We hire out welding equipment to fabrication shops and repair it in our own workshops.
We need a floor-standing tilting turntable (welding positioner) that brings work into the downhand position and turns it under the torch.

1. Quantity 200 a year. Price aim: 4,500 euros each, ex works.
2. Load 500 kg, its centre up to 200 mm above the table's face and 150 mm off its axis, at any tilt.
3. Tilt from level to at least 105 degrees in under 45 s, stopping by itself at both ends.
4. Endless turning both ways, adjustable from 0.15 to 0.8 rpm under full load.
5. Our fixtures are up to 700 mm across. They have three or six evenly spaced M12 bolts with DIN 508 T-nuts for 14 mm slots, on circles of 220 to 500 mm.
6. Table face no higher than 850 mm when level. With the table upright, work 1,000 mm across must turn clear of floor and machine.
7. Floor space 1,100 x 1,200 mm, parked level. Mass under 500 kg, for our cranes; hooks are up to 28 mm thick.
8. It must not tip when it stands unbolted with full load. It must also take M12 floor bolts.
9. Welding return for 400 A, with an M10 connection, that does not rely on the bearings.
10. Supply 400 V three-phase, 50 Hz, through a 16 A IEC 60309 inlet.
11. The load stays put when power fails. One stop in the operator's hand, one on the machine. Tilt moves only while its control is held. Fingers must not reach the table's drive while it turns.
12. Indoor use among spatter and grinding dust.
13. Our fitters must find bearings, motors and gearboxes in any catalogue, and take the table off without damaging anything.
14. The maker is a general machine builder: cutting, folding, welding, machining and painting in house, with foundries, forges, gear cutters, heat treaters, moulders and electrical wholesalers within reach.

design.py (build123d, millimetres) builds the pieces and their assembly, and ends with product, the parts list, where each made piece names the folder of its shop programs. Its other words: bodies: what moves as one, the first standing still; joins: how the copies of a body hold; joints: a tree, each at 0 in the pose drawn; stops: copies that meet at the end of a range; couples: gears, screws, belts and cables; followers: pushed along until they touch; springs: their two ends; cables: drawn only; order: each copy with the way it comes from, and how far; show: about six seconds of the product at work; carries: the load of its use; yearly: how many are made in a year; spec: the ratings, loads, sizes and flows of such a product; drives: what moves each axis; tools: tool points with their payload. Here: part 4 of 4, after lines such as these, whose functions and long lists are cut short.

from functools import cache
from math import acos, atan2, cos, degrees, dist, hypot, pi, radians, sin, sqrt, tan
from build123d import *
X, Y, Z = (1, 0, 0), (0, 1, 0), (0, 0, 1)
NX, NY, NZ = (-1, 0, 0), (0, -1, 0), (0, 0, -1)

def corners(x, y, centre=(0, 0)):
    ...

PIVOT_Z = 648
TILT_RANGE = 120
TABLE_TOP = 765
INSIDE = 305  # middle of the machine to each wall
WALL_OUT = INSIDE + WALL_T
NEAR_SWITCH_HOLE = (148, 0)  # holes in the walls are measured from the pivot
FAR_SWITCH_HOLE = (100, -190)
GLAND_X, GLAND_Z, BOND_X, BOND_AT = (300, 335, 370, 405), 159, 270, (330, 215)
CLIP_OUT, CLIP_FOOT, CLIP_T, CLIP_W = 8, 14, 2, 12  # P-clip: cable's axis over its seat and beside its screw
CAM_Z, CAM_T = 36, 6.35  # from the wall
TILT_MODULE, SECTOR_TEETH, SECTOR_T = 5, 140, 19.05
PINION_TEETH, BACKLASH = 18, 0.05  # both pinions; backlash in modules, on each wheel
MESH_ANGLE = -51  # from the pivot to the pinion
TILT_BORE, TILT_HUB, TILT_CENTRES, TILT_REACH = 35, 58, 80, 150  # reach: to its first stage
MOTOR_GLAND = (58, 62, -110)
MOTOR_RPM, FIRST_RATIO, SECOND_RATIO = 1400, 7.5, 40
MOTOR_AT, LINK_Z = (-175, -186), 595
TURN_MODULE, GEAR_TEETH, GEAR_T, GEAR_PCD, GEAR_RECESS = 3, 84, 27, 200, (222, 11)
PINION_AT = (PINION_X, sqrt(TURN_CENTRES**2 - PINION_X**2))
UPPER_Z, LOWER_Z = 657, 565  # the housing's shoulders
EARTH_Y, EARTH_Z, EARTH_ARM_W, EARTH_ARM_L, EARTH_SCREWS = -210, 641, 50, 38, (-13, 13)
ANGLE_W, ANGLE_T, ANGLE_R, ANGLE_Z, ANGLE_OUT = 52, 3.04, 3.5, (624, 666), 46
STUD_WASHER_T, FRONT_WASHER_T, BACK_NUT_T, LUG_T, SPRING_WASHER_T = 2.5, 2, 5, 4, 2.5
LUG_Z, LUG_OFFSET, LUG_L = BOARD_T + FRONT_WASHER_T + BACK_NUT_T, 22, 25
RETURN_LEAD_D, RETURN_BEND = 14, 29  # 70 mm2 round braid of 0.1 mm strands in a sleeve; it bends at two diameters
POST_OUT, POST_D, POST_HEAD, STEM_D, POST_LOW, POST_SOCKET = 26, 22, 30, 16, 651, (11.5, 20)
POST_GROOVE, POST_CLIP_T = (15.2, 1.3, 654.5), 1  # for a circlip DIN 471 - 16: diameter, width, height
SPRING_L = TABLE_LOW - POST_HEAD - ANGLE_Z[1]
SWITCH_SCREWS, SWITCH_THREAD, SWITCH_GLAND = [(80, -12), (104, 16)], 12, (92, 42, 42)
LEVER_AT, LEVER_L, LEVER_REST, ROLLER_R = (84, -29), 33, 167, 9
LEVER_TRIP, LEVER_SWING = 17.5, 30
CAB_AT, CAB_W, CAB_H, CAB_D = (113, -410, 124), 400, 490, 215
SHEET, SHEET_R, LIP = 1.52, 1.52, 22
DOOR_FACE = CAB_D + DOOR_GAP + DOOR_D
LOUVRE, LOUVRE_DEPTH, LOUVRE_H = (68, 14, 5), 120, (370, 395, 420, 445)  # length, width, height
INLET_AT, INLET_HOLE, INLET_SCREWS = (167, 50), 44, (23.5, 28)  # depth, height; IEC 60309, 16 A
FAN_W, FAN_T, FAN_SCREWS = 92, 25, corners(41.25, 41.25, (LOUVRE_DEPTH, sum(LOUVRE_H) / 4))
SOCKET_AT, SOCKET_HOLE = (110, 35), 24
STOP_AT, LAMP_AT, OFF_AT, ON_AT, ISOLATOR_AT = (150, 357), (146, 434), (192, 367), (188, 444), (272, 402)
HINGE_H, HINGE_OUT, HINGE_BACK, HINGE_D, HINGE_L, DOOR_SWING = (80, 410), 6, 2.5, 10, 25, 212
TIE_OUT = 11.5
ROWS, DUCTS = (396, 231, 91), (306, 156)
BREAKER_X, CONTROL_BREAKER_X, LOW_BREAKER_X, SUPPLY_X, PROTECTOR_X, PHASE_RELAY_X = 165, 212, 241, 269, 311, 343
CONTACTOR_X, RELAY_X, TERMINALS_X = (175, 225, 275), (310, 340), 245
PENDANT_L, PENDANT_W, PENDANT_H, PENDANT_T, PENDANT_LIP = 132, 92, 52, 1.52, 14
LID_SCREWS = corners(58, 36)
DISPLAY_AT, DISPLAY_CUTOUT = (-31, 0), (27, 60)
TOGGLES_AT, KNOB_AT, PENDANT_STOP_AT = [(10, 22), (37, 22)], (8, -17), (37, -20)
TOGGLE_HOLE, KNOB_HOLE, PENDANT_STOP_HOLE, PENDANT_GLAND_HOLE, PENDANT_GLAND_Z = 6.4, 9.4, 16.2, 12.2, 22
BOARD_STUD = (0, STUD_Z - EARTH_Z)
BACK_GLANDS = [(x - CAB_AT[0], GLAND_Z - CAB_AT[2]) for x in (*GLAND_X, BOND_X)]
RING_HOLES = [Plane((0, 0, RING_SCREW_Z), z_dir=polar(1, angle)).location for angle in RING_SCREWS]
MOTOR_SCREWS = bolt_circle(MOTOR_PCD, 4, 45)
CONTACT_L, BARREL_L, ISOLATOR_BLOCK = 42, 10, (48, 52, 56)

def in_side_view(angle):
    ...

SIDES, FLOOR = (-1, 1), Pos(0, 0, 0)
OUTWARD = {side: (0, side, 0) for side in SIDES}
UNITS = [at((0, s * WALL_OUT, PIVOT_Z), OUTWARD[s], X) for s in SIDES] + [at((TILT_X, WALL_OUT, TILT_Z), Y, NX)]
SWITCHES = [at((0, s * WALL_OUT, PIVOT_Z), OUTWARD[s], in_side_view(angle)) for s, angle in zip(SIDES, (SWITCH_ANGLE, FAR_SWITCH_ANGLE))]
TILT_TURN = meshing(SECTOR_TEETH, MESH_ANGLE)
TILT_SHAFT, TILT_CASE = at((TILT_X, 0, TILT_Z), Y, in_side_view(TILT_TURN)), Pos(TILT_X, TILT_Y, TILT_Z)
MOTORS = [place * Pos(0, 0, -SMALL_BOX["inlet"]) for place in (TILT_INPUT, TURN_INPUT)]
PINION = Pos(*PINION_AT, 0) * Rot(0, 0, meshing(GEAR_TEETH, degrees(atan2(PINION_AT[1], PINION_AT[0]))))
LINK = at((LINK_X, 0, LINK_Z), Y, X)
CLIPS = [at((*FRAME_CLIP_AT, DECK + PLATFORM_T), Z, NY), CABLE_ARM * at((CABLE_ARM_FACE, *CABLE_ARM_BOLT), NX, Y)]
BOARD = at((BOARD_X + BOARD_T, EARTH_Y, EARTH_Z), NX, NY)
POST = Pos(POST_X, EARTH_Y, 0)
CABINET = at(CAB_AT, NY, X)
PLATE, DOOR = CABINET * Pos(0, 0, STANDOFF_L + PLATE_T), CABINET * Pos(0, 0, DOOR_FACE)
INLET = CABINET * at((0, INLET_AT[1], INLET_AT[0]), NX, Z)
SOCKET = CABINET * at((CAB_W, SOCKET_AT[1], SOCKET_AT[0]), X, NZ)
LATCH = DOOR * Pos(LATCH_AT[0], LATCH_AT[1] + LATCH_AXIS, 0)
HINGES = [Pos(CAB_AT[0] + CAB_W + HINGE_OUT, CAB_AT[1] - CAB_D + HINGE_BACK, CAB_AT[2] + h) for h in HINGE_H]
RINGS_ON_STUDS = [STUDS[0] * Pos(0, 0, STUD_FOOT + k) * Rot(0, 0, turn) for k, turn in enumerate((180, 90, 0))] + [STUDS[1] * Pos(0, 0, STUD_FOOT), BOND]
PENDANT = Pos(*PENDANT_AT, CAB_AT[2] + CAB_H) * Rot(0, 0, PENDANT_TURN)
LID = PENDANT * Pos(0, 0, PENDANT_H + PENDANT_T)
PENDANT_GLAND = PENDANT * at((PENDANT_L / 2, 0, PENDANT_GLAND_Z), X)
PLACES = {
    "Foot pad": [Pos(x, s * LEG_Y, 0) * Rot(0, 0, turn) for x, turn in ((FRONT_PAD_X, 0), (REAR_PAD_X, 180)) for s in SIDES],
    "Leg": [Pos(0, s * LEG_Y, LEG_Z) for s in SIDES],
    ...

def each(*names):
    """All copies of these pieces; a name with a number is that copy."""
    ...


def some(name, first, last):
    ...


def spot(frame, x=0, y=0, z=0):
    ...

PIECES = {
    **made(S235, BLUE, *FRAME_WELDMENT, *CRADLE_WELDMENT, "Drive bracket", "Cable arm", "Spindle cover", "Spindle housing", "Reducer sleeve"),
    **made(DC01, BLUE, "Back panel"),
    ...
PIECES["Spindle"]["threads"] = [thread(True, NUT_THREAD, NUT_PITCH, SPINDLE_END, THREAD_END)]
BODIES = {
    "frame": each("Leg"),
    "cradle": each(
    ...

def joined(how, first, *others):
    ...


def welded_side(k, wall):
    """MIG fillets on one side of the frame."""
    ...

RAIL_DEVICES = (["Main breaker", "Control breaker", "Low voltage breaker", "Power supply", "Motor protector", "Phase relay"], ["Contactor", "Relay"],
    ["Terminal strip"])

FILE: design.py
JOINS = [
    *welded_side(1, "Near wall-1"), *welded_side(2, "Far wall-1"),
    *joined("weld", "Cross member", "Floor plate", "Platform"), *joined("weld", "Platform", "Drive pad", "Far wall"),
    *joined("weld", "Leg-1", "Cabinet arm"), *joined("weld", "Far wall", "Level stop"),
    *joined("weld", "Cradle bed", "Cradle near side", "Cradle far side", "Cradle end", "Gear guard"),
    *joined("weld", "Cradle end", "Cradle near side", "Cradle far side"),
    # the far boss has its fillet on the outer side, in the bore of the sector
    *joined("weld", "Pivot boss-1", "Cradle near side"), *joined("weld", "Pivot boss-2", "Cradle far side"), *joined("weld", "Earth arm", "Cradle end-1"),
    # TIG on the brush holder, the cabinet and the pendant; the earth studs are set with a stud gun; they and the seat of the earth screw are left bare of paint
    *joined("weld", "Brush tube", "Brush bracket"), *joined("weld", "Cabinet shell", "Cabinet roof", "Cabinet floor", "Fixed knuckle"),
    *joined("weld", "Cabinet door", "Door rim", "Door knuckle", "Earth stud-2"), *joined("weld", "Cabinet floor", "Earth stud-1"),
    *joined("weld", "Pendant box", "Pendant guard"),
    *joined("press", "Spindle housing", "Upper cup", "Lower cup"), *joined("press", "Spindle", "Upper cone"),
    *joined("press", "Trunnion pin-1", *some("Cam pin", 1, 2)), *joined("press", "Trunnion pin-2", *some("Cam pin", 3, 4)),
    *joined("snap", "Post clip", "Earth post"), *joined("snap", "Bearing clip", "Reducer sleeve"),
    *joined("press", "Reducer sleeve", "Pinion bearing outer"), *joined("press", "Pinion shaft", "Pinion bearing inner"),
    *joined("press", "Cradle far side", "Sector dowel"), *joined("press", "Table", "Spindle dowel", "Gear dowel"),
    *joined("press", "Cabinet shell", "Standoff"), *joined("press", "Mounting plate", "Plate nut"), *joined("press", "Pendant box", "Clinch nut"),
    *joined("glue", "Door rim", "Door gasket"), *joined("glue", "Near wall", *some("Tie mount", 7, 8)), *joined("glue", "Far wall", *some("Tie mount", 9, 10)),
    *joined("glue", "Cabinet door", *some("Tie mount", 1, 3)), *joined("glue", "Cabinet shell", *some("Tie mount", 4, 6)),
    *joined("press", "Fixed knuckle-1", "Hinge pin-1"), *joined("press", "Fixed knuckle-2", "Hinge pin-2"), *joined("snap", "Latch housing", "Cabinet door"),
    *joined("snap", "Display", "Pendant lid"),
    *[join for k, devices in enumerate(RAIL_DEVICES) for device in devices for join in joined("snap", device, f"Rail-{k + 1}")],
    *joined("rests", "Pendant box", "Cabinet roof"),
]


def hinge(name, on, moves, place, axis, **more):
    return {"name": name, "type": "hinge", "on": on, "moves": moves, "at": place, "axis": axis, **more}


POST_LIFT = ANGLE_Z[1] - ANGLE_T - POST_GROOVE[2] - POST_CLIP_T
JOINTS = [
    hinge("tilt", "frame", "cradle", (0, 0, PIVOT_Z), NY, range=[0, TILT_RANGE]),
    hinge("rotation", "cradle", "table", (0, 0, UPPER_Z), Z),
    hinge("tilt pinion", "frame", "tilt pinion", spot(TILT_CASE), NY),
    hinge("tilt worm", "frame", "tilt worm", spot(TILT_CASE, z=-TILT_CENTRES), X),
    hinge("tilt rotor", "frame", "tilt rotor", spot(MOTORS[0]), Z),
    hinge("table pinion", "cradle", "table pinion", (*PINION_AT, LINK_Z), Z),
    hinge("link", "cradle", "link", spot(LINK), Y),
    hinge("table rotor", "cradle", "table rotor", spot(MOTORS[1]), Z),
    # the post is pressed back 8 to fit the table and follows 7 of wear; only its lead keeps it from turning
    {"name": "earth post", "type": "slide", "on": "cradle", "moves": "earth post", "at": spot(POST, z=ANGLE_Z[1]), "axis": Z, "range": [-8, POST_LIFT]},
    # each lever's range is the first part of its travel, on the side that its cam uses
    hinge("level lever", "frame", "level lever", spot(SWITCHES[0], *LEVER_AT, CAM_Z), NY, range=[-LEVER_TRIP, LEVER_SWING - LEVER_TRIP]),
    hinge("end lever", "frame", "end lever", spot(SWITCHES[1], *LEVER_AT, CAM_Z), Y, range=[0, LEVER_SWING]),
    hinge("latch", "door", "latch", spot(LATCH), NY, range=[0, 90], holds_by=["Latch housing-1", "Latch handle-1"]),
    hinge("door", "frame", "door", spot(HINGES[0]), Z, range=[0, DOOR_SWING], after={"latch": 90}, holds_by="hand"),
]
TILT_GEARING, TURN_GEARING = SECTOR_TEETH / PINION_TEETH, GEAR_TEETH / PINION_TEETH

COUPLES = [
    {"follows": "tilt pinion", "drive": "tilt", "ratio": -TILT_GEARING, "between": ["Tilt pinion-1", "Sector-1"]},
    {"follows": "tilt worm", "drive": "tilt pinion", "ratio": SECOND_RATIO, "between": ["Tilt worm-1", "Tilt wheel-1"], "unit": True},
    {"follows": "tilt rotor", "drive": "tilt worm", "ratio": FIRST_RATIO, "between": ["Tilt input worm-1", "Tilt worm-1"], "unit": True},
    {"follows": "table pinion", "drive": "rotation", "ratio": -TURN_GEARING, "between": ["Pinion shaft-1", "Table gear-1"]},
    {"follows": "link", "drive": "table pinion", "ratio": SECOND_RATIO, "between": ["Second worm-1", "Second wheel-1"], "unit": True},
    {"follows": "table rotor", "drive": "link", "ratio": FIRST_RATIO, "between": ["First worm-1", "First wheel-1"], "unit": True},
]
PINION_SPEED = 6 * MOTOR_RPM / (FIRST_RATIO * SECOND_RATIO)  # degrees a second
# Both worm stages together pass 48%. The 40:1 worms lock themselves at rest, but not while they run.
# Tilt: 2.5 N m gives 360 N m at the pinion. The 4 N m brake closes whenever K1 and K2 are open; the full load puts 0.2 N m on it.
# Stalled direct on line, the motor gives 790 N m at the pinion and 6200 at the axis until its protector trips: keys, pins and stops bear that.
# Rotation: 1.7 N m gives 245 N m at the size 63 box, which is rated 230 and bears 345 briefly. The inverter's limit is set to 135% of
# the motor's torque: 330 N m at the box, 1500 at the table, 490 MPa at the pinion's tooth root and 18 kN on its bearing.
DRIVES = [
    {"joint": "tilt", "by": ["Brake motor-1", "Brake motor rotor-1"], "rated": 2400, "peak": 3600, "speed": PINION_SPEED / TILT_GEARING, "brake": True},
    {"joint": "rotation", "by": ["Motor-1", "Motor rotor-1"], "rated": 1000, "peak": 1500, "speed": PINION_SPEED / TURN_GEARING, "brake": False},
]


# ---------------------------------------------------------------- cables
def run(body, points, r):
    """A cable's way along straights between these points, with bends of radius r."""
    points = [Vector(p) for p in points]
    ways = [(b - a).normalized() for a, b in zip(points, points[1:])]
    way = [(points[0], ways[0])]
    for corner, before, after in zip(points[1:], ways, ways[1:]):
        reach = r * tan(radians(before.get_angle(after)) / 2)
        way += [(corner - before * reach, before), (corner + after * reach, after)] if reach > 0.01 else []
    way.append((points[-1], ways[-1]))
    way = [here for here, last in zip(way, [None, *way]) if not last or (here[0] - last[0]).length > 0.5]
    return [[body, [round(v, 2) for v in p], [round(v, 4) for v in d]] for p, d in way]


def cable(d, *runs, finish="black rubber"):
    """runs: (body, points) in turn."""
    return {"d": d, "finish": finish, "through": [p for body, points in runs for p in run(body, points, 3.3 * d)]}


def inside(*points):
    return [spot(CABINET, *p) for p in points]


def on_plate(depth, *points, finish="#1f3f9c rubber"):
    """A lead between two devices, through the ducts."""
    return cable(3.5, ("frame", [spot(PLATE, u, h, depth) for u, h in points]), finish=finish)


def ducted(duct, depth, a, b, **more):
    return on_plate(depth, a, (a[0], DUCTS[duct]), (b[0], DUCTS[duct]), b, **more) if a[0] != b[0] else on_plate(depth, a, b, **more)


def down_both(depth, a, u, b, **more):
    return on_plate(depth, a, (a[0], DUCTS[0]), (u, DUCTS[0]), (u, DUCTS[1]), (b[0], DUCTS[1]), b, **more)


def over_top(duct, depth, a, u, to, **more):
    """Round the end of the top row to the line side of a breaker."""
    return on_plate(depth, a, (a[0], DUCTS[duct]), (u, DUCTS[duct]), (u, BREAKER_TOP + 15), (to, BREAKER_TOP + 15), (to, BREAKER_TOP), **more)


def from_terminals(k, *points):
    """From the terminal strip through gland and grommet k into the frame."""
    u, h = BACK_GLANDS[k]
    return inside((u, TERMINALS_LOW, 50), (u, h, 50)) + [(GLAND_X[k], -INSIDE + 36, GLAND_Z), *points]


def behind(frame, a, b, z, loop, end):
    """A link between the backs of two switches."""
    return [spot(frame, *a, z), spot(frame, *a, z - loop), spot(frame, *b, z - loop), spot(frame, *b, end)]


def ring_lead(k, length):
    return [spot(RINGS_ON_STUDS[k], x, 0, 2.75) for x in (20, length)]


BREAKER_TOP, BREAKER_LOW, INVERTER_LOW = ROWS[0] + 40, ROWS[0] - 40, ROWS[0] - 52
ROW_TOP, ROW_LOW, TERMINALS_TOP, TERMINALS_LOW = ROWS[1] + 38, ROWS[1] - 38, ROWS[2] + 22, ROWS[2] - 22
POWER, EARTH = dict(finish="black rubber"), dict(finish="#b7c928 rubber")
BLOCK_BACK, ISOLATOR_SIDE = -SHEET - CONTACT_L, ISOLATOR_AT[0] + ISOLATOR_BLOCK[0] / 2
DOOR_RUN, END_RUN, WALL_RUN = DOOR_FACE - SHEET - TIE_OUT, CAB_W - SHEET - TIE_OUT, INSIDE - TIE_OUT
TILT_GLAND, TURN_GLAND = (spot(motor, *MOTOR_GLAND) for motor in MOTORS)
BOND_Y, FAR_HOLE_Z = -WALL_OUT - 2.75, PIVOT_Z + FAR_SWITCH_HOLE[1]
FRAME_CLIP, CRADLE_CLIP = (spot(clip, CLIP_FOOT, 0, CLIP_OUT) for clip in CLIPS)
SWITCH_RUN = [(NEAR_SWITCH_HOLE[0], -WALL_OUT - SWITCH_GLAND[2], PIVOT_Z), spot(SWITCHES[0], SWITCH_GLAND[0], SWITCH_GLAND[1] + 16, SWITCH_GLAND[2]),
    spot(SWITCHES[0], *SWITCH_GLAND)]
LUG_MOUTH = spot(BOARD, 0, BOARD_STUD[1] + LUG_OFFSET, LUG_Z + LUG_L)
PENDANT_CHAIN = [(PENDANT_STOP_AT, 28), (TOGGLES_AT[1], 22), (TOGGLES_AT[0], 22), (KNOB_AT, 26), (DISPLAY_AT, 20 - PENDANT_T)]  # place, depth
# Rails
#   400 V 3~, 10 A: inlet > isolator > main breaker > main contactor K0 > inverter, and motor protector > reversing contactors K1, K2
#   24 V AC, 2.6 A: main breaker > control breaker > transformer > low voltage breaker > coils, relays, lamp, fan, power supply
#   12 V DC, 1.2 A: power supply > pendant display
# Loads and inputs
#   rotation motor, 0.8 A: inverter, 1.5 A, limited to 1.0 A, with its own overload trip; 4 x 1.5 mm2 through gland 1 and the hanging loop
#   tilt motor, 1.1 A (5 A starting): K1 and K2, interlocked; 7 x 1 mm2 through gland 3
#   tilt brake, 25 W: its rectifier in the motor's terminal box has two cores of that cable, switched by the fourth poles of K1 and K2
#   phase relay: senses behind the main breaker; its contact is in series with K0's coil, so that nothing runs on a wrong phase order
#   level and end limit switches: in series with the coils of K1 and K2; 2 x 0.75 mm2 through glands 2 and 4
#   door stop, pendant stop and off button: in series with K0's coil, so each cuts both drives; the on button latches K0 and lights the lamp
#   pendant: 14 cores; one toggle to the two relays (inverter forward, reverse); the other springs back to off and works K1, K2, so that
#     the open sector moves only while it is held; potentiometer and display to the inverter
#   fan: 24 V from the terminal strip.  No encoders
#   protective earth: inlet > floor stud > door stud, and terminals > earth screw of the frame (gland 5), both motors and pendant
# Ways of the terminal strip
#   motors 6, brake 2, earth 3, 24 V 2, 12 V 2, stop circuit and latch 4, limit switches 4, relay coils 2, potentiometer 3, speed signal 1, spare 1
CABLES = [
    # rotation motor: clamped on the platform, behind all that the table sweeps, and on the cradle, where it leaves along the tilt axis.
    # Between the clamps it hangs in a loop, which the motor draws up and to the rear, away from the table's rim;
    cable(10, ("frame", from_terminals(0, (330, -150, 150), (418, -45, FRAME_CLIP[2]), (418, *FRAME_CLIP[1:]), (FRAME_CLIP[0] - 25, *FRAME_CLIP[1:]),
        (255, 5, 200), (170, 0, 215), (155, -8, 180))),
        ("cradle", [(CRADLE_CLIP[0], CRADLE_CLIP[1] + 12, CRADLE_CLIP[2]), (CRADLE_CLIP[0], *TURN_GLAND[1:]), TURN_GLAND])),
    # level switch, tilt motor, end switch
    cable(7, ("frame", from_terminals(1, (400, -WALL_RUN, 260), (400, -WALL_RUN, 600), (200, -282, PIVOT_Z), (NEAR_SWITCH_HOLE[0], -282, PIVOT_Z),
        *SWITCH_RUN))),
    {"d": 13, "finish": "black rubber", "through": run("frame", [(NEAR_SWITCH_HOLE[0], -WALL_OUT - 2, PIVOT_Z), *SWITCH_RUN], 3.3 * 7)},  # its conduit
    cable(10, ("frame", from_terminals(2, (440, -48, GLAND_Z), (430, -48, 400), (TILT_GLAND[0], -48, TILT_GLAND[2]), TILT_GLAND))),
    cable(7, ("frame", from_terminals(3, (468, -200, GLAND_Z), (468, WALL_RUN, 170), (FAR_SWITCH_HOLE[0], WALL_RUN, 170), (FAR_SWITCH_HOLE[0], WALL_RUN, 340),
        (FAR_SWITCH_HOLE[0], 278, 400), (FAR_SWITCH_HOLE[0], 278, FAR_HOLE_Z), (FAR_SWITCH_HOLE[0], WALL_OUT + SWITCH_GLAND[2], FAR_HOLE_Z),
        spot(SWITCHES[1], SWITCH_GLAND[0], SWITCH_GLAND[1] + 28, SWITCH_GLAND[2]), spot(SWITCHES[1], *SWITCH_GLAND)))),
    # welding return: 110 long in a bow, between ends that are 79 apart, and 86 with the post worn
    {"d": RETURN_LEAD_D, "finish": "black rubber", "through": [
        ["earth post", spot(POST, z=POST_LOW), NZ],
        ["cradle", (LUG_MOUTH[0] - RETURN_BEND, EARTH_Y, LUG_MOUTH[2] + RETURN_BEND), NZ],
        ["cradle", LUG_MOUTH, X],
        ["cradle", (LUG_MOUTH[0] + LUG_L - LUG_T - 2, *LUG_MOUTH[1:]), X]]},
    cable(7, ("frame", [spot(SOCKET, z=46), spot(SOCKET, z=85), spot(SOCKET, -10, 250, 70), spot(PENDANT_GLAND, z=48), spot(PENDANT_GLAND, z=-16)])),
    cable(7, ("frame", inside((325, TERMINALS_LOW, 50), (325, SOCKET_AT[1], 50), (325, SOCKET_AT[1], SOCKET_AT[0])) + [spot(SOCKET, z=-16)])),
    # inlet to isolator, isolator to main breaker, and the buttons; each is tied on both sides of the hinge, with a bight for the door's swing
    cable(7, ("frame", [spot(INLET, z=-26)] + inside((END_RUN, INLET_AT[1], INLET_AT[0]), (END_RUN, 135, INLET_AT[0]), (265, 200, 180), (305, 245, 190))),
        ("door", inside((345, 290, DOOR_RUN), (345, ISOLATOR_AT[1], DOOR_RUN), (ISOLATOR_SIDE, ISOLATOR_AT[1], DOOR_RUN)))),
    cable(7, ("door", inside((ISOLATOR_AT[0], ISOLATOR_AT[1] + ISOLATOR_BLOCK[1] / 2, DOOR_RUN), (ISOLATOR_AT[0], 456, DOOR_RUN), (345, 456, DOOR_RUN),
        (335, 420, 205))),
        ("frame", inside((325, 385, 190), (325, 355, 188), (END_RUN, 355, 188), (END_RUN, 472, 188), (END_RUN, 472, 50), (BREAKER_X, 472, 50),
            (BREAKER_X, BREAKER_TOP, 50)))),
    cable(6, ("frame", inside((310, TERMINALS_LOW, 62), (310, 25, 62), (END_RUN, 25, 145), (END_RUN, 135, 145), (270, 175, 150), (320, 215, 165))),
        ("door", inside((320, 255, DOOR_RUN), (320, 300, DOOR_RUN), (STOP_AT[0], 300, DOOR_RUN), (STOP_AT[0], STOP_AT[1] - 18, DOOR_RUN)))),
    *[cable(3.5, ("door", behind(DOOR, (a[0] + 5, a[1] + 6), (b[0] - 5, b[1] - 6), BLOCK_BACK, 15, BLOCK_BACK)))
        for a, b in ((STOP_AT, OFF_AT), (OFF_AT, ON_AT), (ON_AT, LAMP_AT))],
    # fan
    cable(3.5, ("frame", inside((TERMINALS_X + 93, ROWS[2], 45), (386, ROWS[2], 45), (386, 320, 45), (386, 320, LOUVRE_DEPTH),
        (386, sum(LOUVRE_H) / 4 - FAN_W / 2, LOUVRE_DEPTH)))),
    # protective earth
    cable(3.5, ("frame", [spot(INLET, -12, -12, -26), spot(INLET, -12, -12, -45), *ring_lead(0, 45)[::-1]]), **EARTH),
    cable(3.5, ("frame", ring_lead(1, 45) + inside((165, 30, 55), (165, TERMINALS_LOW, 55))), **EARTH),
    cable(3.5, ("frame", ring_lead(2, 150) + inside((200, 130, 190), (290, 60, 200), (310, 40, 200))), ("door", ring_lead(3, 45)[::-1]), **EARTH),
    cable(5, ("frame", inside((BACK_GLANDS[4][0], TERMINALS_LOW, 30), (*BACK_GLANDS[4], 30)) + [(BOND_X, BOND_Y, GLAND_Z),
        *ring_lead(4, BOND_AT[0] - BOND_X)[::-1]]), **EARTH),
    # on the plate every breaker and contactor is fed at its top and feeds from its bottom
    ducted(0, 40, (175, BREAKER_LOW), (175, ROW_TOP), **POWER),  # main breaker to K0
    over_top(0, 52, (160, BREAKER_LOW), 130, CONTROL_BREAKER_X, **POWER),  # main breaker to the control breaker
    over_top(0, 46, (160, BREAKER_LOW), 130, PHASE_RELAY_X, **POWER),  # main breaker to the phase relay
    down_both(34, (340, BREAKER_LOW), 370, (335, TERMINALS_TOP)),  # its contact, in the stop circuit
    ducted(0, 34, (205, BREAKER_LOW), (100, ROW_TOP), **POWER),  # to the transformer
    over_top(0, 22, (70, ROW_TOP), 130, LOW_BREAKER_X),  # 24 V to its breaker
    over_top(0, 28, (235, BREAKER_LOW), 355, SUPPLY_X),  # 24 V to the power supply
    down_both(16, (235, BREAKER_LOW), 355, (310, TERMINALS_TOP)),  # 24 V to the terminals
    down_both(40, (280, BREAKER_LOW), 355, (325, TERMINALS_TOP)),  # 12 V
    down_both(46, (100, INVERTER_LOW), 130, (160, ROW_LOW), **POWER),  # K0 to the inverter
    down_both(40, (85, INVERTER_LOW), 130, (160, TERMINALS_TOP), **POWER),  # inverter to the rotation motor
    down_both(56, (70, INVERTER_LOW), 145, (175, TERMINALS_TOP)),  # speed signals
    ducted(0, 28, (310, ROW_TOP - 2), (100, INVERTER_LOW)),  # forward
    ducted(0, 17, (340, ROW_TOP - 2), (85, INVERTER_LOW)),  # reverse
    over_top(1, 52, (190, ROW_LOW), 355, PROTECTOR_X, **POWER),  # K0 to the motor protector
    ducted(0, 52, (310, BREAKER_LOW), (235, ROW_TOP), **POWER),  # motor protector to K1
    ducted(0, 46, (220, ROW_TOP), (280, ROW_TOP), **POWER),  # K1 to K2, line sides
    ducted(1, 46, (235, ROW_LOW), (265, ROW_LOW), **POWER),  # K1 to K2, load sides, two phases crossed
    ducted(1, 46, (280, ROW_LOW), (280, TERMINALS_TOP), **POWER),  # to the tilt motor
    ducted(1, 54, (243, ROW_LOW), (292, ROW_LOW), **POWER),  # brake poles of K1 and K2
    ducted(1, 40, (292, ROW_LOW), (250, TERMINALS_TOP), **POWER),  # to the brake
    ducted(1, 22, (160, ROW_LOW), (205, TERMINALS_TOP)),  # coil of K0
    ducted(1, 34, (220, ROW_LOW), (220, TERMINALS_TOP)),  # coil of K1
    ducted(1, 34, (265, ROW_LOW), (235, TERMINALS_TOP)),  # coil of K2
    ducted(1, 22, (310, ROW_LOW + 2), (265, TERMINALS_TOP)),  # relay coils
    ducted(1, 28, (340, ROW_LOW + 2), (295, TERMINALS_TOP)),
    # inside the pendant the bundle runs from the gland past each control in turn
    cable(2, ("frame", [spot(PENDANT_GLAND, z=-16)] + [spot(LID, PENDANT_STOP_AT[0] + 4, y, z)
        for y, z in ((0, PENDANT_GLAND_Z - PENDANT_H - PENDANT_T), (-3, -22), (-10, -22))])),
    *[cable(2, ("frame", behind(LID, (a[0], a[1] + 3), (b[0], b[1] - 3), -PENDANT_T - depth, 12, -PENDANT_T - end)))
        for (a, depth), (b, end) in zip(PENDANT_CHAIN, PENDANT_CHAIN[1:])],
]


# ---------------------------------------------------------------- order of assembly
def put(way, travel, *names):
    return {"put": each(*names), "from": way, "travel": travel}


def group(name, first, *then):
    return {"group": name, "steps": [{"put": each(*first)}, *then]}


def both_sides(name, travel, count=1):
    return [put(OUTWARD[side], travel, *some(name, k * count + 1, (k + 1) * count)) for k, side in enumerate(SIDES)]


def way_of(frame, z=1):
    return tuple(round(v, 4) for v in (frame * Pos(0, 0, z)).position - frame.position)


def steered(name, frame, *moves):
    """A piece that comes round a corner: its moves from its place outward, in this frame."""
    return {"put": each(name), "path": [[round(v, 2) for v in (frame * Pos(*move)).position - frame.position] for move in moves]}


def motor_screws(k):
    """The first passes outside the terminal box's gland."""
    return [steered(screw, MOTORS[k], (0, 0, -25), (x * out, y * out, 0), (0, 0, -260))
        for screw, (x, y), out in zip(some("Motor screw", 4 * k + 1, 4 * k + 4), MOTOR_SCREWS, (1 / 2, 1 / 3, 1 / 3, 1 / 3))]


def ring_screws(k):
    return [put(way_of(UNITS[k] * hole), 20, screw) for screw, hole in zip(some("Ring screw", 2 * k + 1, 2 * k + 2), RING_HOLES)]


ORDER = [
    # frame
    {"put": each("Foot pad")}, put(Z, 200, "Leg"), put(NX, 150, "Nose cap"), put(X, 60, "Leg cap"), *both_sides("Leg eye", 80), put(NY, 60, "Cabinet arm"),
    put(Z, 200, "Cross member"), put(Z, 200, "Floor plate"), put(Z, 60, "Near wall", "Far wall"), put(NX, 500, "Platform"), put(Z, 600, "Drive pad"),
    put(NY, 100, "Level stop"), *both_sides("Switch pad", 80), put(X, 80, "Rear strip"), *both_sides("Rear eye", 100), put(NX, 200, "Front strip"),
    put(Z, 60, "Top strip"), put(Z, 60, "Top panel"),
    put(NY, 60, *some("Grommet", 1, 5)), put(Y, 60, "Grommet-6"), put(Y, 60, *some("Tie mount", 7, 8)), put(NY, 60, *some("Tie mount", 9, 10)),
    put(NY, 40, "Ring terminal-5"), put(NY, 40, "Earth screw"), put(Z, 40, "Cable clip-1"), put(Z, 40, "Clip screw-1"), put(Z, 40, "Drive shim"),
    # tilt drive
    group("tilt shaft", ["Tilt shaft"], put(in_side_view(TILT_TURN), 30, "Tilt wheel key", "Tilt pinion key"), put(Y, 160, "Tilt pinion"),
        put(Y, 130, "Pinion spacer")),
    group("tilt drive", ["Tilt reducer", "Tilt wheel", "Tilt worm", "Tilt input worm"], put(Y, 150, "@tilt shaft"), put(NY, 30, "End washer-1"),
        put(NY, 40, "End screw-1"),
          put(Z, 100, "Brake motor", "Brake motor rotor"), *motor_screws(0)),
    {"put": ["@tilt drive"], "path": [[0, -60, 0], [450, 0, 0]]},
    put(Y, 70, "Flange bearing-3", "Bearing insert-3"), put(Y, 40, *some("Bearing screw", 9, 12)), *ring_screws(2),
    *(steered(screw, FLOOR, (0, 0, 40), (0, y, 0), (x, 0, 0)) for screw, (x, y) in zip(each("Foot screw"), corners(300, 100))),
    # cradle
    group("spindle housing", ["Spindle housing"], put(Z, 70, "Upper cup"), put(NZ, 80, "Lower cup"), put(X, 30, "Grease nipple")),
    group("link shaft", ["Link shaft"], put(X, 30, "Box key-2", "Link key")),
    group("cable arm", ["Cable arm"], put(NX, 30, "Cable clip-2"), put(NX, 30, "Clip screw-2"), put(X, 30, "Clip nut")),
    group("first stage", ["Small worm box", "First wheel", "First worm"], put(Y, 60, "Drive bracket"), put(Y, 40, "Box screw"),
        put(NZ, 60, "Motor", "Motor rotor"), *motor_screws(1), put(X, 80, "@cable arm"), put(Y, 40, "Arm screw")),
    group("reducer sleeve", ["Reducer sleeve"], put(Z, 40, "Pinion bearing outer"), put(Z, 20, "Bearing clip")),
    group("rotation drive", ["Large worm box", "Second wheel", "Second worm"], put(Z, 40, "@reducer sleeve"), put(NY, 60, "Coupling"),
        put(NY, 80, "@link shaft"), put(NZ, 40, "Coupling screw"), put(NY, 150, "@first stage")),
    group("pinion shaft", ["Pinion shaft"], put(NZ, 180, "Pinion bearing inner"), put(way_of(PINION * Rot(0, 90, 0)), 30, "Box key-1")),
    group("brush holder", ["Brush bracket"], put(Z, 30, "Brush tube"), put(NX, 60, "Insulating bush"), put(Z, 80, "Brush spring"), put(Z, 100, "Earth post"),
        put(NZ, 20, "Post clip")),
    group("earth board", ["Earth board"], put(X, 20, "Stud washer"), put(X, 60, "Return stud"), put(NX, 40, "Front washer"), put(NX, 40, "Back nut")),
    group("cradle", ["Cradle bed"], put(NY, 60, "Cradle near side"), put(Y, 60, "Cradle far side"), put(NX, 60, "Cradle end-1"), put(X, 60, "Cradle end-2"),
        *both_sides("Pivot boss", 120), put(NX, 60, "Earth arm"),
          put(Z, 40, "Gear guard-1"), put(Z, 40, "Gear guard-2"),
          put(Y, 50, "Sector dowel"), put(Y, 100, "Sector"), put(Y, 50, "Sector screw"), put(Z, 80, "Stop block"), put(Z, 60, "Stop screw"),
          put(NZ, 420, "@spindle housing"), put(Z, 50, "Housing screw"), put(NZ, 430, "@rotation drive"), put(Z, 80, "Sleeve screw"),
          *(steered(screw, FLOOR, (0, 0, -30), (0, 50, 0), (0, 0, -420)) for screw in each("Bracket screw")),
          put(Z, 200, "@pinion shaft"), put(NZ, 50, "End washer-2"), put(NZ, 40, "End screw-2"),
          put(NX, 60, "@earth board"), put(NX, 60, "@brush holder"), put(NX, 60, "Brush washer"), put(NX, 60, "Brush screw"),
          put(NX, 40, "Cable lug"), put(NX, 40, "Spring washer"), put(NX, 40, "Return nut")),
    put(in_side_view(MESH_ANGLE + 200), 900, "@cradle"), *both_sides("Trunnion pin", 150),
    put(NY, 70, "Flange bearing-1", "Bearing insert-1"), put(Y, 70, "Flange bearing-2", "Bearing insert-2"), *both_sides("Bearing screw", 40, 4),
    *ring_screws(0), *ring_screws(1), put(NZ, 50, "Set screw"),
    put(NY, 80, "Limit switch-1", "Switch lever-1"), put(Y, 80, "Limit switch-2", "Switch lever-2"), *both_sides("Switch screw", 60, 2),
    *both_sides("Cam pin", 30, 2), *both_sides("Limit cam", 60), *both_sides("Cam disc", 60), *both_sides("Cam screw", 50),
    # table: the upper cone is warmed and dropped onto the spindle at the bench; the table later lifts out with it, once the nut is off
    group("table", ["Table"], put(NZ, 40, "Spindle dowel", "Gear dowel"), put(NZ, 60, "Spindle"), put(NZ, 60, "Spindle screw"), put(NZ, 260, "Table gear"),
        put(NZ, 60, "Gear screw"), put(NZ, 200, "Sealing ring"), put(NZ, 200, "Upper cone")),
    put(Z, 260, "@table"), put(NZ, 60, "Lower cone"), put(NZ, 40, "Tab washer"), put(NZ, 40, "Lock nut"), put(NZ, 40, "Spindle cover"),
    put(NZ, 45, "Cover screw"),
    # cabinet
    group("plate", ["Mounting plate"], put(Y, 20, "Plate nut"), put(NY, 80, "Rail", "Duct", "Inverter", "Transformer"), put(NY, 140, "Device screw"),
        put(NY, 140, *(name for row in RAIL_DEVICES for name in row))),
    group("door", ["Cabinet door"], put(Y, 40, "Door rim"), put(X, 40, "Door knuckle"), put(Y, 40, "Earth stud-2"),
        put(Y, 40, "Door gasket", *some("Tie mount", 1, 3)),
          put(NY, 60, "Latch housing", "Latch handle"), put(Y, 40, "Latch tongue"), put(Y, 30, "Tongue screw"),
          put(NY, 40, "Stop collar"), put(NY, 50, "Emergency stop", "Lamp", "Off button", "On button"), put(NY, 50, "Isolator", "Isolator knob"),
          put(Y, 50, "Contact block", "Isolator block"), put(Y, 40, "Ring terminal-4"), put(Y, 40, "Earth nut-2")),
    group("cabinet", ["Cabinet shell"], put(Y, 40, "Standoff"), put(Z, 50, "Cabinet roof"), put(NZ, 50, "Cabinet floor"), put(X, 40, "Fixed knuckle"),
          put(Z, 40, "Earth stud-1"), put(Y, 40, "Gland"), put(NY, 40, "Gland nut"),
          put(NY, 260, "@plate"), put(NY, 60, "Plate screw"), put(NX, 60, "Inlet"), put(NX, 40, "Inlet screw"),
          steered("Inlet nut", FLOOR, (40, 0, 0), (0, 0, 30), (0, -200, 0)),
          put(X, 50, "Pendant socket"), steered("Socket nut", FLOOR, (-40, 0, 0), (0, 0, 60), (0, -200, 0)),
          *(steered(tie, FLOOR, (-40, 0, 0), (0, 0, -30), (0, -200, 0)) for tie in some("Tie mount", 4, 6)),
          steered("Fan", FLOOR, (0, -25, 0), (-24, 0, 0), (0, -200, 0)), put(X, 50, "Fan screw"), put(NX, 30, "Fan nut"),
          *(put(Z, 30, ring) for ring in some("Ring terminal", 1, 3)), put(Z, 30, "Earth nut-1")),
    put(NY, 300, "@cabinet"), put(Z, 50, "Cabinet washer"), put(Z, 60, "Cabinet screw"), steered("@door", FLOOR, (12, 0, 0), (0, -100, 0)),
    put(Z, 50, "Hinge pin"),
    # pendant
    group("lid", ["Pendant lid"], put(Z, 20, "Pendant collar"), put(Z, 40, "Display", "Toggle", "Speed knob", "Pendant stop"),
        put(NZ, 40, "Toggle block", "Potentiometer", "Pendant stop block")),
    group("pendant", ["Pendant box"], *(put(way_of(place * Rot(-90, 0, 0)), 40, guard) for place, guard in zip(PLACES["Pendant guard"], each("Pendant guard"))),
          *(steered(nut, PENDANT, (0, 0, -10), (-x / 2, 0, 0), (0, 0, 50)) for nut, (x, _) in zip(each("Clinch nut"), LID_SCREWS)),
          put(way_of(PENDANT_GLAND), 30, "Pendant gland"), put(way_of(PENDANT_GLAND, -1), 30, "Pendant gland nut"), put(Z, 60, "@lid"),
          put(Z, 30, "Lid screw")),
    put(Z, 100, "@pendant"), put(X, 40, "Pendant plug"), put(X, 60, "Back panel"), put(X, 30, "Back screw"),
]

PAYLOAD, LOAD_HEIGHT, LOAD_OFFSET = 500, 200, 150
product = {
    "name": "Tilting welding positioner, 500 kg",
    "yearly": 200,
    "pieces": PIECES,
    "bodies": BODIES,
    "joins": JOINS,
    "joints": JOINTS,
    "couples": COUPLES,
    "drives": DRIVES,
    "followers": [
        {"joint": "earth post", "between": ["Earth post-1", "Table-1"], "toward": 1},
        {"joint": "level lever", "between": ["Switch lever-1", "Limit cam-1"], "toward": -1},
        {"joint": "end lever", "between": ["Switch lever-2", "Limit cam-2"], "toward": -1},
    ],
    "stops": [{"joint": "door", "at": 0, "between": ["Door gasket-1", "Cabinet shell-1"]},
        {"joint": "door", "at": DOOR_SWING, "between": ["Cabinet door-1", "Cabinet shell-1"]},
        {"joint": "earth post", "at": POST_LIFT, "between": ["Post clip-1", "Brush bracket-1"]}],
    "springs": [{"copy": "Brush spring-1", "from": ["cradle", spot(POST, z=ANGLE_Z[1])], "to": ["earth post", spot(POST, z=ANGLE_Z[1] + SPRING_L)]}],
    "cables": CABLES,
    "tools": [{"on": "Table-1", "at": [LOAD_OFFSET, 0, TABLE_TOP + LOAD_HEIGHT], "payload_kg": PAYLOAD}],
    "carries": [{"on": ["Table-1"], "newtons": round(PAYLOAD * 9.81)}],
    "order": ORDER,
    "show": [
        {"move": {"tilt": 45}, "seconds": 1.2},
        {"move": {"rotation": 180}, "seconds": 1.8, "steady": True},
        {"move": {"tilt": TILT_RANGE}, "seconds": 1.4},
        {"move": {"rotation": 360}, "seconds": 1.4, "steady": True},
        {"move": {"tilt": 0}, "seconds": 1.6},
    ],
    "spec": {
        "grams": 450000, "volts": 400, "watts": 1150,
        "loads": [{"joint": "tilt", "newton_metres": 1800}, {"joint": "rotation", "newton_metres": round(PAYLOAD * 9.81 * LOAD_OFFSET / 1000)}],
    },
}
